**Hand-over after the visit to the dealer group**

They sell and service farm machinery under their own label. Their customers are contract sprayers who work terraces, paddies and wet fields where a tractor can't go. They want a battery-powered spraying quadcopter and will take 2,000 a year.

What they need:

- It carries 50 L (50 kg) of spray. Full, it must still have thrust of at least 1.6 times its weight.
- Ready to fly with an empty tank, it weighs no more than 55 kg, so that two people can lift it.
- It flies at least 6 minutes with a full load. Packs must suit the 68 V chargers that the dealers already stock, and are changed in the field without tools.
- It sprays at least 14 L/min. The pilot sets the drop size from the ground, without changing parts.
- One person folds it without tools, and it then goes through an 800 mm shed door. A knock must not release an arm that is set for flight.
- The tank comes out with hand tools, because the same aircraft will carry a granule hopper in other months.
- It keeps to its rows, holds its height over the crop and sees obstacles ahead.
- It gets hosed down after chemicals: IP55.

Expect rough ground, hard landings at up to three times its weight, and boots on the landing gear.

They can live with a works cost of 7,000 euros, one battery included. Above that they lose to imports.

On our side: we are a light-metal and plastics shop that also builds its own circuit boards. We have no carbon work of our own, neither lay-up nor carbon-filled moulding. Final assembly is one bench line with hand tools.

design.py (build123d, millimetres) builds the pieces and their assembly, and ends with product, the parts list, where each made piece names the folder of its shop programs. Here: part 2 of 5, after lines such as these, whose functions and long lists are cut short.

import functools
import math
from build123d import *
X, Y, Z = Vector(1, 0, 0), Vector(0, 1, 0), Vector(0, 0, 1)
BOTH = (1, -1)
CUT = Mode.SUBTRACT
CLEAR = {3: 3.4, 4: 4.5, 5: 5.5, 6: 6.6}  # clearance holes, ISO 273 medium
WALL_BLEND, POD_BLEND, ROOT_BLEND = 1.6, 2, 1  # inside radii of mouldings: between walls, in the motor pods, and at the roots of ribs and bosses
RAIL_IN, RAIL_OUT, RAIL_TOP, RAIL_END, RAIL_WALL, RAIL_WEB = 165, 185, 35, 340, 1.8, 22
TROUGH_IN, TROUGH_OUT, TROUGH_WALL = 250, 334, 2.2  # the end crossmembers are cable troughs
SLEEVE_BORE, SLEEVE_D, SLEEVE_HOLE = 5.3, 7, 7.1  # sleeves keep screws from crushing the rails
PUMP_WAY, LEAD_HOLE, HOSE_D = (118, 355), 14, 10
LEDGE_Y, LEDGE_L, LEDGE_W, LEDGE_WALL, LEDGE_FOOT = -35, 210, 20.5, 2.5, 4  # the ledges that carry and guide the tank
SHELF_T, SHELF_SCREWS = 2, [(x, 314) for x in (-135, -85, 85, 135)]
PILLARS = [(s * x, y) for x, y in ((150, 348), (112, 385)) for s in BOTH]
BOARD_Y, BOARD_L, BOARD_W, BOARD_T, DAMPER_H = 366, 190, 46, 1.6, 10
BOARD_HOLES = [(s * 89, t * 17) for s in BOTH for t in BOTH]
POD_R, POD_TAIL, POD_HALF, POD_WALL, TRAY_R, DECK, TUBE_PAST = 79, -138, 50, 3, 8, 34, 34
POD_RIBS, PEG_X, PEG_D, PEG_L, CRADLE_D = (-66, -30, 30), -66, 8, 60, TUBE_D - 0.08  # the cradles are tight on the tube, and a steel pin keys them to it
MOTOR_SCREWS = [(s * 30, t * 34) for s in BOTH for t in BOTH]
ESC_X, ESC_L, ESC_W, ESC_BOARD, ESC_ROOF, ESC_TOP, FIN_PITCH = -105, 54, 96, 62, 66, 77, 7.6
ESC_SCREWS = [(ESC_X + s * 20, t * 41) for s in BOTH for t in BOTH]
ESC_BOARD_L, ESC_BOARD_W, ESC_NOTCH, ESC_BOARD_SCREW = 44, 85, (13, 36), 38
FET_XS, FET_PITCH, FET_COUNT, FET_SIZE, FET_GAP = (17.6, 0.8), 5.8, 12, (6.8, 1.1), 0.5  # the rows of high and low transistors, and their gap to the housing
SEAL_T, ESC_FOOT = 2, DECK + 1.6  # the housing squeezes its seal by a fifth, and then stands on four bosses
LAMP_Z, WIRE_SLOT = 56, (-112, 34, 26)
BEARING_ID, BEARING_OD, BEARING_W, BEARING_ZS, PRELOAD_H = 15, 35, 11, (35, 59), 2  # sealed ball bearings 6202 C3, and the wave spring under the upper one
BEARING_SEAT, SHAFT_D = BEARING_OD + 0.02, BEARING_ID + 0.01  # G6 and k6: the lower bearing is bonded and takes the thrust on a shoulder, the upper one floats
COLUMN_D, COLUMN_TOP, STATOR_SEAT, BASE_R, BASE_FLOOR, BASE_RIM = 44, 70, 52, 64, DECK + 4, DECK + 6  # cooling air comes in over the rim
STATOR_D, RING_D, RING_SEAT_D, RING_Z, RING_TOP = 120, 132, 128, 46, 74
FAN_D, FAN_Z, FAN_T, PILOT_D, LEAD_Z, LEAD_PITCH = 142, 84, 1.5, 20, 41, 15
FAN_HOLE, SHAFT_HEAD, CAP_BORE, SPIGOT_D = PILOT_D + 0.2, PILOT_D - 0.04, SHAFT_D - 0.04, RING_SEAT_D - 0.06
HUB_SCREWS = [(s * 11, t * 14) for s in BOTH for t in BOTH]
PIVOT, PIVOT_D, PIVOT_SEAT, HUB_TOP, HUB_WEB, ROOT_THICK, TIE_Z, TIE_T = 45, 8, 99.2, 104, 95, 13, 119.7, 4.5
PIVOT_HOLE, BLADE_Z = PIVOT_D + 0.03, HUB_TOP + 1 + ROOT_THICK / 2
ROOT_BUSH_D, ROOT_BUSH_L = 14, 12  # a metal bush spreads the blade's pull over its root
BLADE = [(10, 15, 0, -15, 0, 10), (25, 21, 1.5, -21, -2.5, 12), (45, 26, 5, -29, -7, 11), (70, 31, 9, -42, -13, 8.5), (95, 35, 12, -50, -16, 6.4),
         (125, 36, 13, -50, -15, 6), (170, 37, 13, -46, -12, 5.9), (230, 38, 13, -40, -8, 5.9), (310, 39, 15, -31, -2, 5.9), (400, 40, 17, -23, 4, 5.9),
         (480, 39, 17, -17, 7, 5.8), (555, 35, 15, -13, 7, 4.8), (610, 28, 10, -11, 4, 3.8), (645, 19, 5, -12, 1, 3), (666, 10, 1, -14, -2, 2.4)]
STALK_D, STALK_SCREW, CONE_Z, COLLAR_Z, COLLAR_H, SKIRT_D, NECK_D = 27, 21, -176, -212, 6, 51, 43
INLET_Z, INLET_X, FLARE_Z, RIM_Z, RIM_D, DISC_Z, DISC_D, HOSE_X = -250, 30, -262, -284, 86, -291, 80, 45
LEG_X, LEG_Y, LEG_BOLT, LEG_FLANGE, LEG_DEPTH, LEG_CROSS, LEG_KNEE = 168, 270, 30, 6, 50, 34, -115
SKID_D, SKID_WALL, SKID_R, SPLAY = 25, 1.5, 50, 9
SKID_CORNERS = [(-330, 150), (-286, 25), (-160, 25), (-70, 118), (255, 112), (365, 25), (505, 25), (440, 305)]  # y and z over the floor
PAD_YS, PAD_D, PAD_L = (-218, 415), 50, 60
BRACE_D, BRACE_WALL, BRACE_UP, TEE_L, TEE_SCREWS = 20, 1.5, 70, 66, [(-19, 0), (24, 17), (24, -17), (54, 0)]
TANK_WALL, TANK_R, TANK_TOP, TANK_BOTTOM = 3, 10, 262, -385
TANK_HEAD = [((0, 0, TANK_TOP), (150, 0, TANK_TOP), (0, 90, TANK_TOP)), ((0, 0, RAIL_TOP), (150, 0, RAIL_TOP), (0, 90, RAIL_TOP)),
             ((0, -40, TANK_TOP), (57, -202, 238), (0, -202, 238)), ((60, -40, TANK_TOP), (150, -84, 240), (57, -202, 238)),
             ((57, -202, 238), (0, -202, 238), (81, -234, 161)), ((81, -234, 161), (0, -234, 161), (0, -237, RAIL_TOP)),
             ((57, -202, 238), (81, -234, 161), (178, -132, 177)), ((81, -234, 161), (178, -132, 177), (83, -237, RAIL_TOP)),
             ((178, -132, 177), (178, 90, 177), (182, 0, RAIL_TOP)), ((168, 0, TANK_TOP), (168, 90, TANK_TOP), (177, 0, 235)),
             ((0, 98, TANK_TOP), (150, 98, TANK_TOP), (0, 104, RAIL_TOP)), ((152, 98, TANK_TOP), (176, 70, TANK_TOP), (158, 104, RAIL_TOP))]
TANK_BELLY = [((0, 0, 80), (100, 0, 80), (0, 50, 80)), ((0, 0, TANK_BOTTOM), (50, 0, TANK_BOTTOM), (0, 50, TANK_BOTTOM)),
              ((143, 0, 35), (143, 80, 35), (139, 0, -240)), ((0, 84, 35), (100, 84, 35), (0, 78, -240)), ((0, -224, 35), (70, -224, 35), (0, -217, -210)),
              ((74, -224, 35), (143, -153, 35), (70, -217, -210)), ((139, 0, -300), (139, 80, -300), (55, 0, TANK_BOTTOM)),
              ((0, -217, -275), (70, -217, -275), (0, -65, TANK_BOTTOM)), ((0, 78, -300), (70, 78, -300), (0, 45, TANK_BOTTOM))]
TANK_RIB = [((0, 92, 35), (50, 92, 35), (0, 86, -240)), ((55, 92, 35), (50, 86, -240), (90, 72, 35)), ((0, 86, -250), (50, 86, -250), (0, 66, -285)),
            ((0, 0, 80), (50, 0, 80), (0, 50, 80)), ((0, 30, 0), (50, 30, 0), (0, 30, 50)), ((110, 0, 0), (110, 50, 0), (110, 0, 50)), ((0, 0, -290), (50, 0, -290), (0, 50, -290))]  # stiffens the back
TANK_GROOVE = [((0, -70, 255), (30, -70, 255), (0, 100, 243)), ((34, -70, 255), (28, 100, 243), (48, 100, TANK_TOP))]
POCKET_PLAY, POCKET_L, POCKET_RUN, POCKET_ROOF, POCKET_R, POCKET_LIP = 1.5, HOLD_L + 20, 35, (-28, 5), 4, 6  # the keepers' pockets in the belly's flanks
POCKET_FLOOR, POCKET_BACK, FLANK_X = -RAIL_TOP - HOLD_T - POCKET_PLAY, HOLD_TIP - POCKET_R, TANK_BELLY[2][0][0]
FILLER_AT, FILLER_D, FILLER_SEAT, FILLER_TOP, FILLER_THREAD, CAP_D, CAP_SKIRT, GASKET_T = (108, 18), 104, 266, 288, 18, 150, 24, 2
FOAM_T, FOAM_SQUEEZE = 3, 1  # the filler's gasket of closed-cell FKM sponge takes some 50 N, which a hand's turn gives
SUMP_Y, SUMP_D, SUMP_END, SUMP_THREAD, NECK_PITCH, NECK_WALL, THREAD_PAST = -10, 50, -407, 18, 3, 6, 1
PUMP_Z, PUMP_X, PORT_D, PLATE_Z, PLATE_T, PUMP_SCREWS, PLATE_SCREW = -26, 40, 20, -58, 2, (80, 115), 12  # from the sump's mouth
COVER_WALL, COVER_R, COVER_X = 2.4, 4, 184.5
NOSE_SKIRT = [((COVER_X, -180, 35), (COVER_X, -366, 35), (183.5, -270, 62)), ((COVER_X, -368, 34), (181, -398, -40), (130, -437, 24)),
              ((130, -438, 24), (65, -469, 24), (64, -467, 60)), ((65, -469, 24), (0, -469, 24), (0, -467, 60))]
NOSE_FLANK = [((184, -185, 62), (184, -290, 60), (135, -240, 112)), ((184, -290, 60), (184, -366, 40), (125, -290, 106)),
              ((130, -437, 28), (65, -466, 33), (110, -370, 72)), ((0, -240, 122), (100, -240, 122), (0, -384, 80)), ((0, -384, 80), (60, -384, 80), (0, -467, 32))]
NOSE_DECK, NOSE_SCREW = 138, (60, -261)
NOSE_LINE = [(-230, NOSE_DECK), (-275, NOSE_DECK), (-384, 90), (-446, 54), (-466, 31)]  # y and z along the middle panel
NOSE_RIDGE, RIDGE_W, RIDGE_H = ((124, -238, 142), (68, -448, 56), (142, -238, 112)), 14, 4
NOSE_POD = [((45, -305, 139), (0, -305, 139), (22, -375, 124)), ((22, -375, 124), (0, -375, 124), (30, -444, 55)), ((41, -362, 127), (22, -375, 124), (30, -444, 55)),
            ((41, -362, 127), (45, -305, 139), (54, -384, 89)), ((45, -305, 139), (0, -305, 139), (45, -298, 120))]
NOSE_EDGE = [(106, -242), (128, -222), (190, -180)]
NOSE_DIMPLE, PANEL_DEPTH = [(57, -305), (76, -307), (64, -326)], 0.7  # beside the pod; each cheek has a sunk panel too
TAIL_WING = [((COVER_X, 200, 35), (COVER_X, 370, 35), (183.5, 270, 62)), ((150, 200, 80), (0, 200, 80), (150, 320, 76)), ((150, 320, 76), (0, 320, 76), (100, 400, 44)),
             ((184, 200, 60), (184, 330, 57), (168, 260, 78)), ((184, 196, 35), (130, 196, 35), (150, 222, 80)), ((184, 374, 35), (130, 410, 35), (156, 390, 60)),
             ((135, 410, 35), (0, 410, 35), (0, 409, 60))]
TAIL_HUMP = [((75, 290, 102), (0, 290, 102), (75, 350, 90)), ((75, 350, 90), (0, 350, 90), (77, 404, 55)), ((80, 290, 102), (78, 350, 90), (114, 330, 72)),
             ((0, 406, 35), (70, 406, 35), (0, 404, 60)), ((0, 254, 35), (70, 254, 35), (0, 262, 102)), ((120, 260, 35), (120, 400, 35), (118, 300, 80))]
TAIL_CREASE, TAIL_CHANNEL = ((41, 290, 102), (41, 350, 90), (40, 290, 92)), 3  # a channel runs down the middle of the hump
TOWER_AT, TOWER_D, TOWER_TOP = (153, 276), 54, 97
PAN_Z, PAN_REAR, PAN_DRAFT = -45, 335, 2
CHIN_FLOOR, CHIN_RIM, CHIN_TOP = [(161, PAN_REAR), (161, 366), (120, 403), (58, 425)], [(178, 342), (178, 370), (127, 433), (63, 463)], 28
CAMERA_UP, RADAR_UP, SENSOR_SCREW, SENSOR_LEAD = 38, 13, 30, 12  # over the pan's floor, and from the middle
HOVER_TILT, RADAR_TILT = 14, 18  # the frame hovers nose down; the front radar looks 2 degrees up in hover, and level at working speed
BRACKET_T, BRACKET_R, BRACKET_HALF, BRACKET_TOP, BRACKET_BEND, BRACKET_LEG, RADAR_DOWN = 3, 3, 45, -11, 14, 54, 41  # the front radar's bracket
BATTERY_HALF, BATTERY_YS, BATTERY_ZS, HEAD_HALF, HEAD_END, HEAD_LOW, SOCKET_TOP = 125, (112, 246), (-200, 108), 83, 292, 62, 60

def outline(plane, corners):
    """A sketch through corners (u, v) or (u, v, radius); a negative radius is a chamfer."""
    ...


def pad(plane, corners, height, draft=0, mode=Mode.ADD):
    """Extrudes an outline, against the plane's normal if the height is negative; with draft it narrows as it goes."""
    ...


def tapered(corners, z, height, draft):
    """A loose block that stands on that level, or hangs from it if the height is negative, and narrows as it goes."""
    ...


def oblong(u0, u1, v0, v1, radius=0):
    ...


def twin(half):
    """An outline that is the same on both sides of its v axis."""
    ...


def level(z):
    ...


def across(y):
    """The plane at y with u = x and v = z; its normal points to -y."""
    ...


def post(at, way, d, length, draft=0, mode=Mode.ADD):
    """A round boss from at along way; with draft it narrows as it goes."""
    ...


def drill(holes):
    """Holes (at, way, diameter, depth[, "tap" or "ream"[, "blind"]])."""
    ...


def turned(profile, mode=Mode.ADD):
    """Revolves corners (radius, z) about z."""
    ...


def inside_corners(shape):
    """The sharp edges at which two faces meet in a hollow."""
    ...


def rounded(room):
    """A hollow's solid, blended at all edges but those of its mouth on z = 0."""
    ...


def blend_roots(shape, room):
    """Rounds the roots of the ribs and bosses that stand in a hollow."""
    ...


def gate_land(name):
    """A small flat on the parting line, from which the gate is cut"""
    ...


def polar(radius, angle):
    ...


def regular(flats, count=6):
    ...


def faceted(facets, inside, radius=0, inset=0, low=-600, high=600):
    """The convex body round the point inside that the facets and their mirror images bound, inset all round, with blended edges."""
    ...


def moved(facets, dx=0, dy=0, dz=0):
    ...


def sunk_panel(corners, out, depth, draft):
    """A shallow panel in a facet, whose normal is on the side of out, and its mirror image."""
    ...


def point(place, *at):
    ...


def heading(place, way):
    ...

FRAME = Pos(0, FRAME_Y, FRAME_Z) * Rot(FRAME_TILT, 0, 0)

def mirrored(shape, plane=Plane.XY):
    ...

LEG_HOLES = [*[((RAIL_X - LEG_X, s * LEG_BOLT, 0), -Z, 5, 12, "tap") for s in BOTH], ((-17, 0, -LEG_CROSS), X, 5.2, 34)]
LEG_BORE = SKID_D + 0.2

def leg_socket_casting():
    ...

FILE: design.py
def make_leg_socket():
    with BuildPart() as part:
        add(leg_socket_casting())
        drill([((0, 0, -LEG_DEPTH), Z, LEG_BORE, LEG_DEPTH - LEG_FLANGE), *LEG_HOLES])
        post((0, 0, -LEG_DEPTH), Z, LEG_BORE + 1.6, 1, 45, CUT)
    return part.part


def skid_corners(side=1):
    """The corners of a skid's centre line on the frame's axes; under the knees it splays outward."""
    low = [point(FRAME.inverse(), 0, y, z) for y, z in SKID_CORNERS]
    splayed = [(LEG_X + (LEG_KNEE - p.Z) * math.tan(math.radians(SPLAY)), p.Y, p.Z) for p in low]
    top = -RAIL_TOP - LEG_FLANGE
    return [Vector(side * x, y, z) for x, y, z in [(LEG_X, -LEG_Y, top), (LEG_X, -LEG_Y, LEG_KNEE), *splayed, (LEG_X, LEG_Y, LEG_KNEE), (LEG_X, LEG_Y, top)]]


def brace_joint(end, side=1):
    """Where the front (-1) or rear (1) cross brace meets a leg, and the way up that leg."""
    corners = skid_corners(side)
    knee, low = (corners[1], corners[2]) if end < 0 else (corners[-2], corners[-3])
    up = (knee - low).normalized()
    return low + up * BRACE_UP, up


def skid_holes(side):
    return [((side * LEG_X - SKID_D / 2, s * LEG_Y, -RAIL_TOP - LEG_CROSS), X, 5.2, SKID_D) for s in BOTH]


@functools.cache
def make_left_skid():
    corners = skid_corners()
    with BuildPart() as part:
        with BuildLine() as path:
            last = corners[0]
            for before, corner, after in zip(corners, corners[1:], corners[2:]):
                into, out = (corner - before).normalized(), (after - corner).normalized()
                reach = SKID_R * math.tan(math.radians(into.get_angle(out) / 2))
                Line(last, corner - into * reach)
                last = corner + out * reach
                TangentArc(corner - into * reach, last, tangent=into)
            Line(last, corners[-1])
        with BuildSketch(Plane(corners[0], z_dir=-Z)):
            Circle(SKID_D / 2)
            Circle(SKID_D / 2 - SKID_WALL, mode=CUT)
        sweep(path=path.wire())
        drill(skid_holes(1))
    return part.part


def make_right_skid():
    return mirrored(make_left_skid(), Plane.YZ)


def make_skid_pad():
    """A ribbed rubber sleeve."""
    ribs = [corner for z in (-24, -8, 8, 24) for corner in ((17, z - 5.5), (PAD_D / 2 - 1, z - 4.2), (PAD_D / 2, z - 3), (PAD_D / 2, z + 3), (PAD_D / 2 - 1, z + 4.2), (17, z + 5.5))]
    with BuildPart() as part:
        turned([(SKID_D / 2, -PAD_L / 2), (17, -PAD_L / 2), *ribs, (17, PAD_L / 2), (SKID_D / 2, PAD_L / 2)])
    return part.part


BRACE_SHORT = 16  # from the leg's axis to the end of the brace


def tee_place(end, side):
    at, up = brace_joint(end, side)
    return Location(Plane(at, x_dir=X * -side, z_dir=(X * -side).cross(up)))


def brace_place(end):
    return tee_place(end, 1) * Pos(brace_joint(end)[0].X, 0, 0)


def terrain_seat():
    """The middle of the rear brace, with z plumb down in hover: under it the terrain radar sees nothing of the aircraft"""
    return Pos(brace_place(1).position) * Rot(180 - HOVER_TILT, 0, 0)


def brace_holes(end):
    x, radar = brace_joint(end)[0].X - TEE_SCREWS[-1][0], brace_place(1).inverse() * terrain_seat()
    return [*[((s * x, 0, BRACE_D / 2), -Z, CLEAR[4], BRACE_D) for s in BOTH],
            *[(point(radar, s * SENSOR_SCREW, 0, BRACE_D / 2), heading(radar, -Z), CLEAR[4], BRACE_D) for s in BOTH if end > 0]]


def brace(end):
    with BuildPart() as part:
        with BuildSketch(Plane.YZ):
            Circle(BRACE_D / 2)
            Circle(BRACE_D / 2 - BRACE_WALL, mode=CUT)
        extrude(amount=round(brace_joint(end)[0].X) - BRACE_SHORT, both=True)
        drill(brace_holes(end))
    return part.part


def make_front_brace():
    return brace(-1)


def make_rear_brace():
    return brace(1)


TEE_LEAN, TEE_GAP, TEE_WEB, TEE_BOSS = 8.15, 0.3, 4, 14


@functools.cache
def make_tee_half_a():
    """Half a clamp: the brace lies along x, the leg leans from y."""
    leg = Y.rotate(Axis.Z, -TEE_LEAN)
    with BuildPart() as part:
        post(leg * -26, leg, SKID_D + 6, 52)
        post((0, 0, 0), X, BRACE_D + 6, TEE_L)
        split(bisect_by=level(TEE_GAP))
        pad(level(TEE_GAP), [(-25, -8, 4), (-25, 10, 4), (8, 22), (29, 23, 4), (44, 11), (44, -11), (29, -23, 4), (4, -23)], TEE_WEB - TEE_GAP, 2)
        post((*TEE_SCREWS[-1], 8), Z, 12, TEE_BOSS - 8, 3)
        pad(level(0), [(TEE_L, -20), (TEE_L, 20), *[tuple(Vector(c).rotate(Axis.Z, -TEE_LEAN))[:2] for c in ((32, 30), (16, 26), (-30, 26), (-30, -26), (32, -26))]], 20, 2, Mode.INTERSECT)
        drill([(leg * -30, leg, SKID_D, 60), ((0, 0, 0), X, BRACE_D, TEE_L), *[((x, y, 0), Z, CLEAR[4], TEE_BOSS) for x, y in TEE_SCREWS]])
        gate_land("tee")
    return part.part


def make_tee_half_b():
    return mirrored(make_tee_half_a())


# ---------------------------------------------------------------- arm tip: saddle, controller, motor and rotor

def tray_boss(s, x, y, r, inset, radius, z, height):
    """A boss or its pocket, from a screw to the tray's side; the saddle's inboard ones fill their corners."""
    t = math.copysign(1, y)
    plan = oblong(POD_TAIL + inset if s > 0 and x < ESC_X else x - r, x + r, y - t * r, t * (POD_HALF - inset))
    block = tapered(plan, z, height, 0.6)
    return block.fillet(radius, block.edges().sort_by(Axis.Z)[4:8])


def clamp_bosses(s):
    """Bosses for the screws and the key pin, in the upper (1) or the lower half."""
    height = DECK - POD_WALL + 1
    for x, y in MOTOR_SCREWS:
        post((x, y, s * height), Z * -s, 15.5, height, 0.6)
    for x, y in ESC_SCREWS:
        add(tray_boss(s, x, y, 6.8, -6, POD_BLEND + 2.3, s * height, -s * height) & pod_tray(s, POD_WALL / 2))
    post((PEG_X, 0, s * height), Z * -s, PEG_D + 7, 9, 1)


def clamp_cores(s, motor_seat, tray_seat):
    """Cores the bosses out, and cuts the key pin's socket and the tube's cradle."""
    mouth = 0 if s > 0 else -DECK
    for x, y in MOTOR_SCREWS:
        post((x, y, mouth), Z, 11, motor_seat - mouth, 0.6, CUT)
        post((x, y, motor_seat), Z, SLEEVE_HOLE, 6, -1, CUT)
    for x, y in ESC_SCREWS:
        add(tray_boss(s, x, y, 4.5, POD_WALL + 0.3, POD_BLEND, mouth, tray_seat - mouth), mode=CUT)
        post((x, y, tray_seat), Z, CLEAR[4], 6, -1, CUT)
    post((PEG_X, 0, s * (PEG_L / 2 + 0.5)), Z * -s, PEG_D + 0.15, 14, -0.6, CUT)
    post((POD_TAIL - 1, 0, 0), X, CRADLE_D, TUBE_PAST - POD_TAIL + 2, mode=CUT)


def wire_slot(inset=0):
    x, length, width = WIRE_SLOT
    return oblong(x - length / 2 + 2 + inset, x + length / 2 - inset, inset - width / 2, width / 2 - inset, 8 - inset)


SEAL_BOSS, BOARD_POST = 8, 7.5


def pod_tray(s, inset):
    """The pod's box under the controller, in the upper (1) or the lower half."""
    return tapered(oblong(POD_TAIL + inset, -40, inset - POD_HALF, POD_HALF - inset, TRAY_R - inset), 0, s * (DECK - inset), 1.5)


def make_motor_saddle():
    """Upper half of the pod on the tube: a round skirt under the motor, and a ribbed tray with two posts for the controller board."""
    inner = DECK - POD_WALL
    room = round_part([(0, 0), (POD_R - POD_WALL, 0), (POD_R - 1 - POD_WALL, 21, -1.5), (BASE_R + 2.5, inner), (0, inner)]) + pod_tray(1, POD_WALL)
    room = room.fillet(POD_BLEND, room.edges().group_by(Axis.Z)[-1]).solid()
    with BuildPart() as part:
        turned([(0, 0), (POD_R, 0), (POD_R - 1, 22, 6), (BASE_R + 4, DECK, 3), (0, DECK)])
        add(pod_tray(1, 0))
        fillet(inside_corners(part.part), ROOT_BLEND)
        for x in range(-123, -80, 8):
            pad(Plane.XY, oblong(x - 1.6, x + 1.6, -POD_HALF - 4, POD_HALF + 4), DECK - 3.5, 1)
        fillet(inside_corners(part.part).filter_by_position(Axis.X, POD_TAIL, -POD_R).filter_by(lambda edge: edge.length > 10), ROOT_BLEND)
        add(room, mode=CUT)
        for x in POD_RIBS:
            add(tapered(oblong(x - 1.6, x + 1.6, -16 if x < -60 else -34, 16 if x < -60 else 34), inner + 1, -13 if x < -60 else -inner - 1, 0.7))
        clamp_bosses(1)
        blend_roots(part.part, room)
        for x, y in ESC_SCREWS:
            post((x, y, DECK), Z, SEAL_BOSS, ESC_FOOT - DECK, 2)
        for s in BOTH:
            y = s * ESC_BOARD_SCREW
            post((ESC_X, y, DECK), Z, BOARD_POST, ESC_BOARD - DECK, 1)
            post((ESC_X, y, ESC_BOARD), -Z, 2.4, 10, mode=CUT)
            post((ESC_X, y, inner), Z, 3.4, ESC_BOARD - inner - 12, 1, CUT)
        clamp_cores(1, inner - 1, inner - 1)
        pad(level(DECK), wire_slot(), -POD_WALL, 3, CUT)
        post((0, 0, DECK), -Z, 22, POD_WALL, 3, CUT)
        gate_land("saddle")
    return part.part


CUP_SEAT, TRAY_SEAT = -6, -4  # where the screws bear; those of the motor do so on steel sleeves that reach its base
HOSE_HOLE, DRAIN_AT = 16, (-48, 0)
TRAY_BEVEL = ((POD_HALF, 0, -8), (POD_HALF, 10, -8), (18, 0, -DECK))


def cup_lobes(inset):
    """The faceted bowl under the motor, and the bevelled tray."""
    with BuildPart() as bowl:
        post((0, 0, 0), -Z, 2 * (POD_R - inset), DECK - inset, 6)
        add(tapered(regular(2 * (POD_R + 3.3 - 1.15 * inset), 8), 0, -DECK, 30), mode=Mode.INTERSECT)
    return bowl.solid(), (pod_tray(-1, inset) & faceted([TRAY_BEVEL], (0, 0, 0), inset=inset).rotate(Axis.Z, 90)).solid()


def make_saddle_cup():
    """Lower half of the pod; it closes on the saddle all round, and has a drain."""
    floor = POD_WALL - DECK
    body, room = Solid.fuse(*cup_lobes(0)), Solid.fuse(*map(rounded, cup_lobes(POD_WALL)))
    body = body.fillet(ROOT_BLEND, inside_corners(body))
    with BuildPart() as part:
        add(body)
        add(room, mode=CUT)
        for x in POD_RIBS:
            half = POD_HALF - 1.5 if x == PEG_X else MOTOR_SCREWS[0][1]
            pad(level(floor - 1), oblong(x - 1.6, x + 1.6, -half, half), 1 - floor, 0.7)
        clamp_bosses(-1)
        add(body, mode=Mode.INTERSECT)
        blend_roots(part.part, room)
        clamp_cores(-1, CUP_SEAT, TRAY_SEAT)
        for x, y, d in ((0, 0, 14), (*DRAIN_AT, 5), (HOSE_X, 0, HOSE_HOLE), (0, STALK_SCREW, CLEAR[4] + 0.2), (0, -STALK_SCREW, CLEAR[4] + 0.2)):
            post((x, y, -DECK), Z, d, POD_WALL, 2, CUT)
        gate_land("cup")
    return part.part


ESC_BOARD_TOP = ESC_BOARD + BOARD_T
ESC_DRAFT = 2
LAMP_SEAT = Pos(ESC_X - ESC_L / 2, 0, ESC_FOOT) * Rot(0, ESC_DRAFT, 0) * Pos(0, 0, LAMP_Z - ESC_FOOT) * Rot(0, -90, 0)
ESC_HOLES = [*[((x, y, ESC_FOOT), Z, 4, 12, "tap", "blind") for x, y in ESC_SCREWS], (LAMP_SEAT.position, heading(LAMP_SEAT, -Z), 8, 3)]
FET_HALF = FET_COUNT * FET_PITCH / 2
HEAT_LAND, HEAT_GAP = oblong(FET_XS[1] - 3, ESC_BOARD_L / 2 - 0.5, -FET_HALF - 0.5, FET_HALF + 0.5, 2), FET_SIZE[1] + FET_GAP
BOOT_HALF, BOOT_H, BOOT_L, LEAD_D, SIGNAL_D = LEAD_PITCH + 7, 12, 6, 6.2, 3.6


def boot_outline(grown=0):
    return twin([(BOOT_HALF + grown, 0), (BOOT_HALF - 1.5 + grown, BOOT_H + grown, 3)])


def lead_way():
    """The notch through which the phase leads come in."""
    return extrude(outline(Plane((ESC_X + ESC_L / 2 - 6, 0, ESC_FOOT), x_dir=Y, z_dir=X), boot_outline()), 9, mode=Mode.PRIVATE)


@functools.cache
def controller_casting():
    x0, x1, half, wall = ESC_X - ESC_L / 2, ESC_X + ESC_L / 2, ESC_W / 2, 2.2
    foot, height = level(ESC_FOOT), ESC_ROOF - ESC_FOOT
    with BuildPart() as part:
        pad(foot, oblong(x0, x1, -half, half, 6), height + 2.5, ESC_DRAFT)
        case = extrude(outline(foot, oblong(x0 + 1, x1 - 1, 1 - half, half - 1, 5)), height + 2, taper=ESC_DRAFT, mode=Mode.PRIVATE)
        for k in range(12):
            y = (k - 5.5) * FIN_PITCH
            pad(level(ESC_ROOF + 2), oblong(x0 + 2.5, x1 - 2.5, y - 1.5, y + 1.5), ESC_TOP - ESC_ROOF - 2, 3)
        for k in range(6):
            x = ESC_X + (k - 2.5) * FIN_PITCH
            pad(foot, oblong(x - 1.7, x + 1.7, -half - 4, half + 4), height, 1.5)
        pad(foot, oblong(x0 + wall, x1 - wall, wall - half, half - wall, 4), height, ESC_DRAFT, CUT)
        pad(Plane((ESC_X, 0, ESC_ROOF)), HEAT_LAND, ESC_BOARD_TOP + HEAT_GAP - ESC_ROOF, 10)
        for x, y in map(ESC_PADS.get, "UVW"):  # room over the phase leads' joints
            post((ESC_X + x, y, ESC_BOARD_TOP + HEAT_GAP), Z, 8.5, 1.1, 10, CUT)
        for x, y in ESC_SCREWS:
            u, v = math.copysign(1, x - ESC_X), math.copysign(1, y)
            corner = [(x - 3.5 * u, y - 3.5 * v, 3.4), (x + 8 * u, y - 3.5 * v), (x + 8 * u, y + 8 * v), (x - 3.5 * u, y + 8 * v)]
            add(extrude(outline(foot, corner), height + 1, taper=-0.8, mode=Mode.PRIVATE) & case)
            post((x, y, ESC_FOOT), Z, 3, 10, 2, CUT)
        for s in BOTH:  # domes over the board's screws
            post((ESC_X, s * ESC_BOARD_SCREW, ESC_ROOF + 1), Z, 10.5, ESC_TOP - ESC_ROOF - 1.5, 3)
            post((ESC_X, s * ESC_BOARD_SCREW, ESC_ROOF), Z, 6.4, 7, 5, CUT)
        add(lead_way(), mode=CUT)
        gate_land("controller")
    return part.part


def make_controller_housing():
    with BuildPart() as part:
        add(controller_casting())
        drill(ESC_HOLES)
    return part.part


BOOT_SEAT = Pos(ESC_X + ESC_L / 2 + 1 - BOOT_L, 0, ESC_FOOT) * Location(Plane.YZ)


def make_lead_boot():
    """A plug round the three phase leads, which the housing's notch squeezes onto the seal"""
    with BuildPart() as part:
        pad(Plane.XY, boot_outline(0.4), BOOT_L, 1)
        drill([((k * LEAD_PITCH, LEAD_Z - ESC_FOOT, 0), Z, LEAD_D, BOOT_L) for k in (-1, 0, 1)])
    return part.part


GLAND_H, GLAND_SKIRT = 6, 15
GLANDS = {"plus": (-116, -4.6, LEAD_D), "minus": (-116, 4.6, LEAD_D), "signal": (-122.5, 0, SIGNAL_D)}


def make_controller_seal():
    """The controller's rubber floor. Its plug lines the slots of saddle and tube, and grips the supply leads and the signal cable"""
    top = DECK + SEAL_T
    with BuildPart() as part:
        pad(level(DECK), oblong(ESC_X - ESC_L / 2 - 0.5, ESC_X + ESC_L / 2 + 1, -ESC_W / 2 - 0.5, ESC_W / 2 + 0.5, 6.5), SEAL_T)
        pad(level(DECK), wire_slot(0.15), -GLAND_SKIRT, 1)
        pad(level(DECK - GLAND_SKIRT), wire_slot(2.2), GLAND_SKIRT + SEAL_T - GLAND_H, 1, CUT)
        drill([*[((x, y, top), -Z, d, GLAND_H) for x, y, d in GLANDS.values()], *[((x, y, top), -Z, SEAL_BOSS, SEAL_T) for x, y in ESC_SCREWS],
               *[((ESC_X, s * ESC_BOARD_SCREW, top), -Z, BOARD_POST - 0.4, SEAL_T) for s in BOTH]])
    return part.part


def make_thermal_pad():
    """Gap filler, as it cures between the board, its transistors and the housing"""
    length, height = FET_SIZE
    with BuildPart() as part:
        pad(Plane.XY, HEAT_LAND, HEAT_GAP)
        for x in FET_XS:
            pad(Plane.XY, oblong(x - length / 2 - 1.5, x + length / 2, -FET_HALF - 1, FET_HALF + 1), height, mode=CUT)
    return part.part


def make_lamp_lens():
    with BuildPart() as part:
        pad(Plane.XY, oblong(-11, 11, -26, 26, 4), 8, 8)
        pad(Plane.XY, oblong(-9, 9, -24, 24, 2.5), 6, 8, CUT)
        fillet(inside_corners(part.part), ROOT_BLEND)
        gate_land("lens")
    return part.part


ESC_BOARD_OUTLINE = twin([(ESC_NOTCH[0], -ESC_BOARD_W / 2), (ESC_NOTCH[0], -ESC_NOTCH[1] - 3), (ESC_NOTCH[0] + 3, -ESC_NOTCH[1]), (ESC_BOARD_L / 2, -ESC_NOTCH[1]),
                          (ESC_BOARD_L / 2, ESC_NOTCH[1]), (ESC_NOTCH[0] + 3, ESC_NOTCH[1]), (ESC_NOTCH[0], ESC_NOTCH[1] + 3), (ESC_NOTCH[0], ESC_BOARD_W / 2)])
ESC_BOARD_HOLES = [(0, s * ESC_BOARD_SCREW) for s in BOTH]
BOARD_OUTLINE = oblong(-BOARD_L / 2, BOARD_L / 2, -BOARD_W / 2, BOARD_W / 2)


def bare_board(corners, holes, wire_holes=()):
    with BuildPart() as part:
        pad(Plane.XY, corners, BOARD_T)
        drill([((x, y, 0), Z, d, BOARD_T) for d, spots in ((3.2, holes), (4.4, wire_holes)) for x, y in spots])
    return part.part


def make_controller_board():
    return bare_board(ESC_BOARD_OUTLINE, ESC_BOARD_HOLES, ESC_PADS.values())


def make_flight_board():
    return bare_board(BOARD_OUTLINE, BOARD_HOLES)


def make_spray_board():
    return bare_board(BOARD_OUTLINE, BOARD_HOLES)


BASE_BOSS = 43
BASE_HOLES = [((x, y, DECK), Z, 5, BASE_BOSS - DECK, "tap") for x, y in MOTOR_SCREWS]
SEAT_FLOORS = (BEARING_ZS[0] + BEARING_W, BEARING_ZS[1] - PRELOAD_H)


@functools.cache
def base_casting():
    seat, column = BEARING_OD / 2, COLUMN_D / 2
    with BuildPart() as part:
        turned([(seat - 0.4, DECK), (BASE_R, DECK), (BASE_R - 0.25, BASE_RIM), (BASE_R - 2.4, BASE_RIM), (BASE_R - 2.7, BASE_FLOOR, -0.8), (column + 2.4, BASE_FLOOR, 2), (column + 1.8, STATOR_SEAT + 0.5),
                (column + 0.8, STATOR_SEAT + 0.5), (column + 0.4, COLUMN_TOP), (seat - 0.4, COLUMN_TOP), (seat - 0.8, SEAT_FLOORS[1] + 0.5), (seat - 2, SEAT_FLOORS[1] + 0.5),
                (seat - 2.6, SEAT_FLOORS[0] - 0.5), (seat - 0.9, SEAT_FLOORS[0] - 0.5)])
        for x, y in MOTOR_SCREWS:
            post((x, y, DECK + 1), Z, 11.5, BASE_BOSS - DECK - 1, 3)
        for angle in (0, 90, -90, *[math.degrees(math.atan2(y, x)) for x, y in MOTOR_SCREWS]):  # ribs lead the rotor's tilting moment to the screws
            rib = extrude(outline(level(BASE_FLOOR - 1), oblong(column, BASE_R - 1.5, -2.2, 2.2)), STATOR_SEAT - BASE_FLOOR, taper=2, mode=Mode.PRIVATE)
            side = [(column, DECK), (column, STATOR_SEAT - 1.5), (column + 4, STATOR_SEAT - 1.5), (41, BASE_BOSS - 0.5), (BASE_R, BASE_BOSS - 0.5), (BASE_R, DECK)]
            add(Rot(0, 0, angle) * (rib & extrude(outline(across(5), side), 10, mode=Mode.PRIVATE)))
        pad(level(RING_Z), oblong(-BASE_R - 4, -43, -LEAD_PITCH - 6, LEAD_PITCH + 6), DECK + 3 - RING_Z, 3, CUT)  # way for the phase leads
        gate_land("base")
    return part.part

def make_motor_base():
    seat, column = BEARING_SEAT / 2, COLUMN_D / 2
    with BuildPart() as part:
        add(base_casting())
        turned([(0, DECK), (seat + 0.5, DECK), (seat, DECK + 0.5), (seat, SEAT_FLOORS[0]), (0, SEAT_FLOORS[0])], CUT)  # seats for bearings 6202
        turned([(0, COLUMN_TOP), (seat + 0.5, COLUMN_TOP), (seat, COLUMN_TOP - 0.5), (seat, SEAT_FLOORS[1]), (0, SEAT_FLOORS[1])], CUT)
        turned([(column - 0.5, COLUMN_TOP), (column, COLUMN_TOP - 0.5), (column, STATOR_SEAT), (column + 5, STATOR_SEAT), (column + 5, COLUMN_TOP)], CUT)
        drill(BASE_HOLES)
    return part.part


CAP_HOLES = [((x, y, FAN_Z), -Z, 5, FAN_Z - RING_TOP, "tap") for x, y in HUB_SCREWS]
CAP_PLATE, SPIGOT_Z, VANES, CAP_WINDOW_R = RING_TOP + 2, RING_TOP - 3, 18, 38


@functools.cache
def rotor_cap_casting():
    """The top of the bell. Its vanes draw air up through the windings and throw it out under the fan cover."""
    bore, spigot, top = BEARING_ID / 2, RING_SEAT_D / 2, CAP_PLATE + 2.5
    with BuildPart() as part:
        turned([(bore - 0.9, COLUMN_TOP), (9.8, COLUMN_TOP), (10, COLUMN_TOP + 2), (13, COLUMN_TOP + 3), (13.3, CAP_PLATE), (spigot - 2.8, CAP_PLATE), (spigot - 2.4, SPIGOT_Z),
                (spigot + 0.4, SPIGOT_Z), (spigot + 0.6, RING_TOP - 0.5), (RING_D / 2, RING_TOP - 0.5), (RING_D / 2 + 3, CAP_PLATE), (RING_D / 2 + 2.8, top), (13.3, top), (13, FAN_Z), (bore - 0.4, FAN_Z)])
        for x, y in HUB_SCREWS:
            post((x, y, CAP_PLATE + 1), Z, 11.5, FAN_Z - CAP_PLATE - 1, 3)
            post((x, y, CAP_PLATE + 1), -Z, 11.5, CAP_PLATE + 1 - RING_TOP, 3)
        for k in range(VANES):
            pad(level(top - 0.5).rotated((0, 0, k * 360 / VANES)), oblong(50 if k % 3 else 12, RING_D / 2 + 2.4, -1.3, 1.3), FAN_Z - top + 0.5, 3)
        for k in range(6):
            post((*polar(CAP_WINDOW_R, 30 + 60 * k), top), -Z, 22, 2.5, 4, CUT)
        gate_land("rotor cap")
    return part.part


def make_rotor_cap():
    bore, spigot = CAP_BORE / 2, SPIGOT_D / 2
    with BuildPart() as part:
        add(rotor_cap_casting())
        turned([(0, COLUMN_TOP), (bore + 0.5, COLUMN_TOP), (bore, COLUMN_TOP + 0.5), (bore, FAN_Z), (0, FAN_Z)], CUT)  # 0.04 tight on the shaft
        turned([(spigot - 0.4, SPIGOT_Z), (spigot, SPIGOT_Z + 0.4), (spigot, RING_TOP), (spigot + 8, RING_TOP), (spigot + 8, SPIGOT_Z)], CUT)  # glued into the magnet ring
        drill(CAP_HOLES)
    return part.part


SHAFT_END, SHAFT_TOP, SHAFT_THREAD = BEARING_ZS[0] + 0.4, FAN_Z + 5, 14


def make_motor_shaft():
    r = SHAFT_D / 2
    with BuildPart() as part:
        turned([(0, SHAFT_END), (r - 0.5, SHAFT_END), (r, SHAFT_END + 1), (r, FAN_Z), (SHAFT_HEAD / 2, FAN_Z), (SHAFT_HEAD / 2, SHAFT_TOP), (0, SHAFT_TOP)])
        drill([((0, 0, SHAFT_END), Z, 6, SHAFT_THREAD), ((0, 0, SHAFT_END), Z, 5, SHAFT_THREAD + 3)])
    return part.part


def ring(bore, outside, height):
    with BuildPart() as part:
        with BuildSketch():
            Circle(outside / 2)
            Circle(bore / 2, mode=CUT)
        extrude(amount=height)
    return part.part


def make_fan_cover():
    with BuildPart() as part:
        with BuildSketch():
            Circle(FAN_D / 2)
            Circle(FAN_HOLE / 2, mode=CUT)
            with Locations(*HUB_SCREWS):
                Circle(CLEAR[5] / 2, mode=CUT)
        extrude(amount=FAN_T)
    return part.part


HUB_Z, HUB_DRAFT, HUB_PAD = FAN_Z + FAN_T, 4, 30
HUB_OUTLINE = twin([(16, -23, 8), (30, -15, 10), (PIVOT + 16, -16, 15), (PIVOT + 16, 16, 15), (30, 15, 10), (16, 23, 8)])


def hub_forging(stock=0.0):
    with BuildPart() as part:
        pad(level(HUB_Z - 1), HUB_OUTLINE, HUB_WEB - HUB_Z + 1, HUB_DRAFT)
        for s in BOTH:
            post((s * PIVOT, 0, HUB_WEB - 1), Z, HUB_PAD - 2, HUB_TOP - HUB_WEB + 1 + stock, HUB_DRAFT)
        if not stock:
            split(bisect_by=level(HUB_Z))
    return part.part


def make_blade_hub():
    with BuildPart() as part:
        add(hub_forging())
        drill([((0, 0, HUB_Z), Z, PILOT_D, 12), *[((x, y, HUB_Z), Z, CLEAR[5], 12) for x, y in HUB_SCREWS]])
        post((0, 0, HUB_Z), Z, PILOT_D + 1, 1, 45, CUT)
        for s in BOTH:
            drill([((s * PIVOT, 0, HUB_TOP), -Z, PIVOT_HOLE, HUB_TOP - PIVOT_SEAT), ((s * PIVOT, 0, HUB_TOP), -Z, 6, HUB_TOP - HUB_Z)])
    return part.part


TIE_W, TIE_RIB, TIE_STEP = 24, 15, 1.5


def make_hub_bar():
    """Ties the heads of both blade bolts together, so that the blades' pulls cancel."""
    with BuildPart() as part:
        for width, height in ((TIE_W, TIE_T - TIE_STEP), (TIE_RIB, TIE_T)):
            with BuildSketch():
                SlotCenterToCenter(2 * PIVOT, width)
            extrude(amount=height)
        drill([((s * PIVOT, 0, 0), Z, PIVOT_HOLE, TIE_T) for s in BOTH])
    return part.part


CAMBER, TRAILING_EDGE, BLADE_SKIN = 0.04, 1, 4
# Pockets in the shank: height of the floor, and corners.
BLADE_SLOTS = [(-2.5, [(23, -13), (82, -16), (82, -11), (23, -10)]), (0, [(18.5, -8), (90, -8), (90, -3.5), (19, -2.5)]),
               (2.5, [(19, 1), (50, 0), (50, 7), (19, 5)]), (3.5, [(53, 0), (105, 0), (105, 9), (53, 8)]),
               (3, [(18.5, 8), (50, 10), (50, 21), (30, 17.5), (15.5, 12)]), (5.5, [(53, 11), (105, 12), (90, 25), (53, 22)])]
BLADE_HOLES = [((0, 0, ROOT_THICK / 2), -Z, ROOT_BUSH_D, ROOT_THICK, "ream")]


def blade_point(station, share, face=0):
    """A point at that share of the chord, on the upper face (1), the mean line (0) or the lower face (-1)."""
    x, y0, z0, y1, z1, thick = station
    half = 1.3 * thick * math.sqrt(share) * (1 - share) * (1 - TRAILING_EDGE / 3 / thick) + share * TRAILING_EDGE / 2
    arch = 4 * CAMBER * min(x / 95, 1) * (y0 - y1) * share * (1 - share)
    return Vector(x, y0 + (y1 - y0) * share, z0 + (z1 - z0) * share + arch + face * half)


def faired_stations(count=28):
    """Evenly spaced stations on fair curves through the table's."""
    xs = [station[0] for station in BLADE]
    curves = [Edge.make_spline([(row[0], *row[k:k + 2]) for row in BLADE], parameters=xs) for k in (1, 3, 5)]
    for k in range(count + 1):
        x = xs[0] + (xs[-1] - xs[0]) * k / count
        nose, tail, thick = (Vector(curve.geom_adaptor().Value(x)) for curve in curves)
        yield x, nose.Y, nose.Z, tail.Y, tail.Z, thick.Y


@functools.cache
def blade_foil():
    shares = [(k / 8) ** 2 for k in range(9)]
    sections = []
    for station in faired_stations():
        points = [blade_point(station, s, 1) for s in shares[:0:-1]] + [blade_point(station, s, -1) for s in shares]
        sections.append(Face(Wire([Edge.make_spline(points, parameters=list(range(len(points)))), Edge.make_line(points[-1], points[0])])))
    return loft(sections, mode=Mode.PRIVATE)


@functools.cache
def blade_moulding():
    """Root and shank are cored from below, between full-depth ribs that run along the pull"""
    with BuildPart() as part:
        add(blade_foil())
        turned([(0, -ROOT_THICK / 2), (19.5, -ROOT_THICK / 2, -0.6), (20, 0), (19.5, ROOT_THICK / 2, -0.6), (0, ROOT_THICK / 2)])
        post((0, 0, -ROOT_THICK / 2), Z, ROOT_BUSH_D - 0.4, ROOT_THICK, 1, CUT)
        pocket = extrude(outline(level(-ROOT_THICK / 2), twin([(2.2, 10.4), (4.3, 16.4)])), ROOT_THICK - BLADE_SKIN, taper=1, mode=Mode.PRIVATE)
        pocket = pocket.fillet(1.5, pocket.edges().sort_by(Axis.Z)[4:8])
        for k in range(10):
            add(Rot(0, 0, 36 * k + 18) * pocket, mode=CUT)
        for floor, slot in BLADE_SLOTS:
            pad(level(floor), [(x, y, 1.2) for x, y in slot], -12, -1, CUT)
        gate_land("blade")
    return part.part


@functools.cache
def make_blade_ccw():
    with BuildPart() as part:
        add(blade_moulding())
        drill(BLADE_HOLES)
    return part.part


def make_blade_cw():
    return mirrored(make_blade_ccw(), Plane.XZ)


# ---------------------------------------------------------------- atomizer

SPIGOT_UP, SPIGOT_DOWN, SPIGOT_H = 45, 37, 16  # the two spigots of the atomizer's motor
UPPER_SCREW_Z, LOWER_SCREW_Z = COLLAR_Z + SPIGOT_H / 2, COLLAR_Z - COLLAR_H - SPIGOT_H / 2
STALK_HOLES = [hole for s in BOTH for hole in (((0, s * SKIRT_D / 2, UPPER_SCREW_Z), Y * -s, CLEAR[3], 4), ((0, s * STALK_SCREW, -DECK), -Z, CLEAR[4], 5))]
SHROUD_HOLES = [*[((0, s * NECK_D / 2, LOWER_SCREW_Z), Y * -s, CLEAR[3], 4) for s in BOTH], ((INLET_X, 0, INLET_Z), -X, 10, 13, "tap")]


STALK_ROOM = [(0, -DECK), (STALK_D / 2 - 3.9, -DECK), (STALK_D / 2 - 2.5, CONE_Z - 1, 6), (SPIGOT_UP / 2 + 0.05, CONE_Z - 17), (SPIGOT_UP / 2 + 0.3, COLLAR_Z), (0, COLLAR_Z)]


def stalk_moulding():
    r, skirt = STALK_D / 2, SKIRT_D / 2
    with BuildPart() as part:
        turned([(0, -DECK), (STALK_SCREW + 6, -DECK), (STALK_SCREW + 6, -DECK - 3.8), (r, -DECK - 4.1, 2), (r, CONE_Z, 6), (skirt, CONE_Z - 16, 5), (skirt, COLLAR_Z), (0, COLLAR_Z)])
        turned(STALK_ROOM, CUT)
    return part.part


def make_atomizer_stalk():
    with BuildPart() as part:
        add(stalk_moulding())
        drill(STALK_HOLES)
    return part.part


SPOUT_R, SPOUT_Z = 11.5, RIM_Z + 2
FUNNEL = [(0, COLLAR_Z - COLLAR_H), (SPIGOT_DOWN / 2 + 0.25, COLLAR_Z - COLLAR_H), (SPIGOT_DOWN / 2 - 0.15, INLET_Z - 7), (SPOUT_R + 0.3, FLARE_Z - 3), (SPOUT_R, SPOUT_Z), (0, SPOUT_Z)]
UNDER_SHROUD = [(0, SPOUT_Z), (SPOUT_R + 2, SPOUT_Z), (SPOUT_R + 2.5, FLARE_Z - 4), (NECK_D / 2 - 3, FLARE_Z - 1.5), (RIM_D / 2 - 2.7, RIM_Z + 4.5), (RIM_D / 2 - 2.5, RIM_Z), (0, RIM_Z)]


def shroud_moulding():
    """A funnel inside it takes the liquid from the valve down round the spindle, onto the middle of the disc."""
    top, neck, rim = COLLAR_Z - COLLAR_H, NECK_D / 2, RIM_D / 2
    with BuildPart() as part:
        turned([(0, top), (neck, top), (neck, FLARE_Z, 8), (rim, RIM_Z + 6, 3), (rim, RIM_Z), (0, RIM_Z)])
        post((0, 0, INLET_Z), X, 17, INLET_X)
        turned(FUNNEL, CUT)
        turned(UNDER_SHROUD, CUT)
        post((INLET_X, 0, INLET_Z), -X, 8, 10, 1, CUT)
    return part.part


def make_atomizer_shroud():
    with BuildPart() as part:
        add(shroud_moulding())
        drill(SHROUD_HOLES)
    return part.part


DISC_HUB, SPINDLE_D, SPINDLE_FLAT = 12, 8, 3


def make_atomizer_disc():
    """Liquid falls on the middle and runs out between the ribs; pins at the rim break it up."""
    with BuildPart() as part:
        turned([(0, 0), (DISC_D / 2, 0), (DISC_D / 2 - 0.2, 2), (7, 2, 1.5), (6.6, DISC_HUB), (0, DISC_HUB)])
        for k in range(18):
            pad(level(1.5).rotated((0, 0, 20 * k)), oblong(15, 33, -0.7, 0.7), 4, 2)
            post((*polar(37, 20 * k + 10), 1.5), Z, 2.4, 4, 2)
        post((0, 0, DISC_HUB), -Z, SPINDLE_D + 0.2, DISC_HUB - 3, 0.6, CUT)
        pad(level(3), oblong(SPINDLE_FLAT + 0.02, 5, -3.5, 3.5), DISC_HUB - 3, 0.6)  # flat that carries the torque
        drill([((0, 0, 0), Z, CLEAR[3], 3)])
        gate_land("disc")
    return part.part


# ---------------------------------------------------------------- tank

@functools.cache
def tank_shell():
    """The head that lies on the rails, and the belly that hangs between them."""
    with BuildPart() as part:
        add(faceted(TANK_HEAD, (0, 0, 150), TANK_R))
        add(faceted(TANK_GROOVE, (0, 0, 280), high=TANK_TOP + 2), mode=CUT)
        add(faceted(TANK_BELLY, (0, 0, -100), TANK_R))
        add(faceted(TANK_RIB, (0, 60, -100), TANK_R))
        fillet(part.faces().filter_by(Plane.XY).sort_by_distance((170, 0, RAIL_TOP))[0].inner_wires()[0].edges(), 6)
    return part.part


def tank_pocket(grown=0):
    """A flat floor for the keeper, under a roof that slopes so that the tank drains; open in front, where the mould draws, it runs out gently behind"""
    back, floor, (low, high), out, front, rear = POCKET_BACK, POCKET_FLOOR, POCKET_ROOF, RAIL_IN, LEDGE_Y - RAIL_END, LEDGE_Y + POCKET_L / 2
    ends = [((back, front, 0), (back, front, floor), (out, front, 0)), ((back, rear, 0), (back, rear, floor), (FLANK_X, rear + POCKET_RUN, 0))]
    sides = [((x0, 0, z0), (x0, 50, z0), (x1, 0, z1)) for x0, z0, x1, z1 in ((out, floor, back, floor), (back, floor, back, low), (back, low, FLANK_X, high), (out, high, out, floor))]
    return faceted(ends + sides, (FLANK_X, LEDGE_Y, low), POCKET_R, -grown, high=RAIL_WEB)


def tank_body(inset=0):
    """The shell with the raised seat of the filler neck and the keepers' pockets, inset all round."""
    r, top, foot = FILLER_D / 2 + 8 - inset, FILLER_SEAT - inset, FILLER_SEAT - 30
    with BuildPart() as part:
        add(tank_shell().solid().offset_3d([], -inset, kind=Kind.ARC) if inset else tank_shell())
        add(Pos(*FILLER_AT) * round_part([(0, top), (r, top, 7 - inset), (r, foot), (0, foot)]))
        fillet(part.edges(Select.NEW), 3 + inset)
        pocket = tank_pocket(inset)
        add([pocket, pocket.mirror(Plane.YZ)], mode=CUT)
        fillet(part.edges(Select.NEW), POCKET_LIP - inset)
    return part.part


TANK_HOLES = [((*FILLER_AT, FILLER_SEAT), -Z, FILLER_D - NECK_WALL, 2 * TANK_WALL), ((0, SUMP_Y, TANK_BOTTOM), Z, SUMP_D - NECK_WALL, 2 * TANK_WALL)]


def make_tank():
    with BuildPart() as part:
        add(tank_body())
        add(tank_body(TANK_WALL), mode=CUT)
        drill(TANK_HOLES)
    return part.part


VENT_D, VENT_TOP, LID_R, LID_T, LID_SEAT = 10, 1, 49.5, 2.5, 44.5


def cap_moulding():
    """The ring that screws the lid down; z = 0 is the face of the lid that presses the gasket."""
    r, rim, top = FILLER_D / 2, CAP_D / 2 - 3, LID_T + 3
    with BuildPart() as part:
        turned([(45, LID_T), (45.2, top), (rim - 12, top), (rim - 11, top + 1.5), (rim - 1, top + 1.5, 3), (rim, -CAP_SKIRT), (rim - 2.5, -CAP_SKIRT), (rim - 3.5, top - 1.5, 1),
                (rim - 10, top - 1.5), (rim - 11, LID_T), (r + 2.7, LID_T), (r + 2.4, -FILLER_THREAD), (r - 1.9, -FILLER_THREAD), (r - 2.15, LID_T)])
        for k in range(8):  # grips
            for v in (-9, 0, 9):
                pad(level(-CAP_SKIRT).rotated((0, 0, 45 * k)), oblong(rim - 2, rim + 5, v - 2, v + 2), CAP_SKIRT + 1.5, 1.5)
    return part.part


def make_filler_cap():
    with BuildPart() as part:
        add(cap_moulding())
        drill([((0, 0, -FILLER_THREAD), Z, FILLER_D, FILLER_THREAD + THREAD_PAST)])
    return part.part


def make_filler_lid():
    """A dished lid with the vent in its middle."""
    with BuildPart() as part:
        turned([(VENT_D / 2, VENT_TOP), (24, VENT_TOP, 3), (26, -14, -0.8), (37.5, -14, -0.8), (42.5, LID_T, 2), (LID_R, LID_T), (LID_R, 0), (LID_SEAT, 0), (LID_SEAT, -FOAM_T),
                (39.5, -17, -1.2), (23.5, -17, -1.2), (21.5, VENT_TOP - 3, -0.8), (VENT_D / 2, VENT_TOP - 3)])
        rib = loft([outline(level(z).rotated((0, 0, 205)), oblong(near, far, -half, half)) for z, near, far, half in ((-15, 24.5, 39, 1.6), (0.5, 22.5, 43, 1.2))], mode=Mode.PRIVATE)
        add(rib)
    return part.part


FILLER_GASKET, SUMP_GASKET = (2 * LID_SEAT - 1.8, 2 * LID_R), (SUMP_D - 2 * NECK_WALL, SUMP_D - 4.5)  # the first is stretched onto the lid


def make_filler_gasket():
    return ring(*FILLER_GASKET, FOAM_T)


def make_sump_gasket():
    return ring(*SUMP_GASKET, GASKET_T)


GASKET_SQUEEZE, SCREEN_T, SCREEN_LEDGE = 0.4, 0.5, 1.3  # each screen lies sunk in its neck, so that the gasket seals on the neck itself
SUMP_SEAT = GASKET_SQUEEZE - GASKET_T
TAIL_FLANGE, TAIL_R, TAIL_END, UNION_LIP, MANIFOLD_TOP = SUMP_SEAT - 3.5, 19, -15, 3.5, -10.5
MANIFOLD_R = TAIL_R + 3
MANIFOLD_ROOM = [(0, MANIFOLD_TOP), (TAIL_R, MANIFOLD_TOP), (TAIL_R - 0.7, PUMP_Z - 14, -1), (0, PUMP_Z - 14)]


def make_sump_manifold():
    """Hangs under the tank's outlet and feeds both pumps; z = 0 is the outlet's mouth"""
    r, floor = MANIFOLD_R, PUMP_Z - 17
    with BuildPart() as part:
        turned([(0, MANIFOLD_TOP), (r, MANIFOLD_TOP), (r, floor + 0.5, 2), (0, floor - 1)])
        post((-PUMP_X, 0, PUMP_Z), X, PORT_D + 7, 2 * PUMP_X)
        turned(MANIFOLD_ROOM, CUT)
        for s in BOTH:
            post((s * PUMP_X, 0, PUMP_Z), X * -s, PORT_D + 0.5, PUMP_X - 10, 0.6, CUT)
            post((s * PLATE_SCREW, 0, floor + 1), -Z, 9.5, floor + 1 - PLATE_Z, 1)
            post((s * PLATE_SCREW, 0, PLATE_Z), Z, 3.4, 14, 0.5, CUT)
    return part.part


TAIL_FLAT = SUMP_GASKET[1] / 2 - 0.8  # a flat on the rim keeps the gate's vestige clear of the nut


def make_sump_tail():
    """The flange that the union nut draws against the gasket; it is spun into the manifold"""
    rim = SUMP_GASKET[1] / 2
    with BuildPart() as part:
        turned([(TAIL_R - 2.8, SUMP_SEAT), (rim, SUMP_SEAT), (rim - 0.1, TAIL_FLANGE), (TAIL_R + 0.1, TAIL_FLANGE), (TAIL_R - 0.1, TAIL_END), (TAIL_R - 3, TAIL_END)])
        pad(level(TAIL_FLANGE), oblong(TAIL_FLAT - 0.1, rim + 1, -rim, rim), SUMP_SEAT - TAIL_FLANGE, 2, CUT)
    return part.part


def union_moulding():
    """It tightens the gasket, and frees the screen for cleaning, while the pumps stay pointed aft"""
    r, low = SUMP_D / 2, TAIL_FLANGE - UNION_LIP
    with BuildPart() as part:
        turned([(r - 1.85, SUMP_THREAD), (r + 3, SUMP_THREAD), (r + 2.6, low, 1.5), (TAIL_R + 0.5, low), (TAIL_R + 0.6, TAIL_FLANGE), (r - 2.1, TAIL_FLANGE)])
        for k in range(12):  # grips
            pad(level(SUMP_THREAD).rotated((0, 0, 30 * k)), oblong(r + 1, r + 6, -1.5, 1.5), TAIL_FLANGE - SUMP_THREAD, 1)
    return part.part


def make_union_nut():
    with BuildPart() as part:
        add(union_moulding())
        drill([((0, 0, SUMP_THREAD), -Z, SUMP_D, SUMP_THREAD + THREAD_PAST)])
    return part.part


PLATE_OUTLINE = oblong(-125, 125, -20, 20, 6)
PLATE_HOLES = [(s * x, 0, CLEAR[4]) for s in BOTH for x in (PLATE_SCREW, *PUMP_SCREWS)]


def make_pump_plate():
    with BuildPart() as part:
        pad(Plane.XY, PLATE_OUTLINE, PLATE_T)
        drill([((x, y, 0), Z, d, PLATE_T) for x, y, d in PLATE_HOLES])
    return part.part


# ---------------------------------------------------------------- covers

NOSE_LOW, NOSE_LIP, CREASE_BLEND = -40, 36, COVER_WALL / 2


@functools.cache
def nose_body(inset=0):
    """Flanks, a middle panel between two ridges, and the pod over the radio's aerial."""
    panel = [((0, *a), (50, *a), (0, *b)) for a, b in zip(NOSE_LINE, NOSE_LINE[1:])]
    (x0, y0, z0), (x1, y1, z1), _ = NOSE_RIDGE
    ridge_inside = ((x0 - RIDGE_W, y0, z0), (x1 - RIDGE_W, y1, z1), (x0 - RIDGE_W - 20, y0, z0 - 20))
    rear = [((0, -160, 35), (50, -160, 35), (0, -165, 140))]
    shape = dict(radius=COVER_R, inset=inset, low=10)
    ridge = faceted(moved(NOSE_SKIRT, -3, 1.5) + moved(panel, dz=RIDGE_H) + [NOSE_RIDGE, ridge_inside, ((20, 0, 0), (20, -400, 0), (20, 0, 99))] + moved(rear, dy=-9), (95, -320, 90), **shape)
    pod = faceted(moved(NOSE_SKIRT, -8, 10) + NOSE_POD, (0, -350, 100), **shape)
    flanks = faceted(NOSE_SKIRT + NOSE_FLANK + rear, (0, -300, 40), COVER_R, inset, low=NOSE_LOW - 10)
    with BuildPart() as part:
        add(faceted(moved(NOSE_SKIRT, -5, 3) + panel + moved([NOSE_RIDGE], -7) + moved(rear, dy=-5), (0, -300, 40), **shape))
        for lobes in ([ridge, ridge.mirror(Plane.YZ)], pod, flanks):
            add(lobes)
            if not inset:  # the creases, but for those of the low lip ahead of the pod
                fillet(inside_corners(part.part).filter_by(lambda edge: (edge @ 0.5).Y > y1 or abs((edge @ 0.5).X) > NOSE_LIP), CREASE_BLEND)
        split(bisect_by=level(NOSE_LOW))
    return part.part


@functools.cache
def nose_outside():
    (y0, z0), (y1, z1), cheek = *NOSE_LINE[1:3], [Vector(corner) for corner in NOSE_SKIRT[1]]
    with BuildPart() as part:
        add(nose_body())
        sunk_panel([(x, y, z0 + (z1 - z0) * (y - y0) / (y1 - y0)) for x, y in NOSE_DIMPLE], Z, PANEL_DEPTH, 50)
        sunk_panel([corner * 0.7 + sum(cheek, Vector()) * 0.1 for corner in cheek], Z, PANEL_DEPTH, 79)
    return part.part


def cover_bosses(room, spots):
    """Bosses that hang from a cover's roof, with holes for M4 inserts."""
    for x, y in spots:
        roof = max(p.Z for p, _ in room.find_intersection_points(Axis((x, y, 0), Z)))
        yield Solid.make_cone(4.8, 5.8, 60, Plane((x, y, RAIL_TOP))) - Solid.make_cylinder(2.5, 9, Plane((x, y, RAIL_TOP))) - Solid.make_cone(2.3, 2, roof - RAIL_TOP - 2, Plane((x, y, RAIL_TOP)))


def make_nose_cover():
    room = nose_body(COVER_WALL)
    with BuildPart() as part:
        add(nose_outside())
        add(room.cut(*cover_bosses(room, [(x, -y) for x, y in PILLARS])), mode=CUT)
        pad(level(NOSE_LOW), twin([*NOSE_EDGE, (190, -150)]), 200, mode=CUT)
        pad(Plane.YZ.offset(-200), [(-150, RAIL_TOP), (-362, RAIL_TOP), (-390, NOSE_LOW), (-150, NOSE_LOW)], 400, mode=CUT)
        pad(across(-360), twin([(176, NOSE_LOW), (128, 22)]), 130, mode=CUT)
        drill([((s * NOSE_SCREW[0], NOSE_SCREW[1], NOSE_DECK), -Z, CLEAR[4], COVER_WALL) for s in BOTH])
        gate_land("nose")
    return part.part


@functools.cache
def tail_body(inset=0):
    with BuildPart() as part:
        add(faceted(TAIL_WING, (0, 300, 40), COVER_R, inset, low=20))
        add(faceted(moved(TAIL_HUMP, -35, -1, -TAIL_CHANNEL), (0, 320, 60), COVER_R, inset, low=22))
        shoulder = faceted([*TAIL_HUMP, TAIL_CREASE, ((10, 0, 0), (10, 400, 0), (10, 0, 99))], (70, 320, 60), COVER_R, inset, low=25)
        add([shoulder, shoulder.mirror(Plane.YZ)])
        split(bisect_by=level(RAIL_TOP))
        if not inset:
            fillet(inside_corners(part.part), CREASE_BLEND)
        for s in BOTH:
            post((s * TOWER_AT[0], TOWER_AT[1], TOWER_TOP - inset), -Z, TOWER_D - 2 * inset, 45, -2)
        chamfer(part.edges().filter_by(GeomType.CIRCLE).sort_by(SortBy.RADIUS)[-2:] if inset else inside_corners(part.part), CREASE_BLEND)  # the towers' roofs inside, their feet outside
    return part.part


def make_tail_cover():
    room = tail_body(COVER_WALL)
    with BuildPart() as part:
        add(tail_body())
        add(room.cut(*cover_bosses(room, PILLARS)), mode=CUT)
        pad(level(RAIL_TOP), twin([(BATTERY_HALF + 4, 180), (BATTERY_HALF + 4, TROUGH_IN - 1, 4), (HEAD_HALF + 3, TROUGH_IN - 1, 4), (HEAD_HALF + 3, HEAD_END + 3, 8)]), 100, mode=CUT)
        drill([((s * TOWER_AT[0], TOWER_AT[1], TOWER_TOP), -Z, 12.4, COVER_WALL) for s in BOTH])
        gate_land("tail")
    return part.part


def pan_body(floor, top, inset=0):
    """A pan's trough, inset at its walls and floor."""
    (x, y), *rest = floor
    plan = outline(level(PAN_Z + inset), twin([(x, y - 20), *[(*corner, 8) for corner in rest]]))
    with BuildPart() as part:
        extrude(offset(plan, 0.1 - inset, mode=Mode.PRIVATE) if inset else plan, top - PAN_Z, taper=-PAN_DRAFT)
        split(bisect_by=across(PAN_REAR), keep=Keep.BOTTOM)
        fillet(part.edges().group_by(Axis.Z)[0].sort_by(Axis.Y)[1:], COVER_R - inset)
    return part.part


def pan(floor, rim, top, gate):
    """A lower cover, open toward the crossmember, with a flange that meets the upper cover."""
    with BuildPart() as part:
        add(pan_body(floor, top))
        pad(level(top), twin(rim), -COVER_WALL, 2)
        fillet(inside_corners(part.part).group_by(Axis.Z)[0], WALL_BLEND)
        add(pan_body(floor, top, COVER_WALL), mode=CUT)
        for x, y in PILLARS:
            post((x, y, PAN_Z + 1), Z, 10, -RAIL_TOP - SHELF_T - PAN_Z - 1, 2)
            post((x, y, PAN_Z), Z, CLEAR[4], 10, -1, CUT)
        gate_land(gate)
    return part.part


def chin_seat(up):
    """A place on the chin's front wall: z points out of it and y down."""
    return Pos(0, CHIN_FLOOR[-1][1], PAN_Z) * Rot(-PAN_DRAFT, 0, 0) * Pos(0, 0, up) * Rot(-90, 0, 0)


CHIN_HOLES = [(point(chin_seat(up), x, 0, 0), heading(chin_seat(up), -Z), d, 3) for up, lead in ((CAMERA_UP, -SENSOR_LEAD), (RADAR_UP, SENSOR_LEAD))
              for x, d in ((-SENSOR_SCREW, CLEAR[4]), (SENSOR_SCREW, CLEAR[4]), (lead, LEAD_HOLE))]
RADAR_SEAT = Pos(0, BRACKET_BEND, 0) * Rot(RADAR_TILT, 0, 0) * Pos(0, RADAR_DOWN, BRACKET_T)
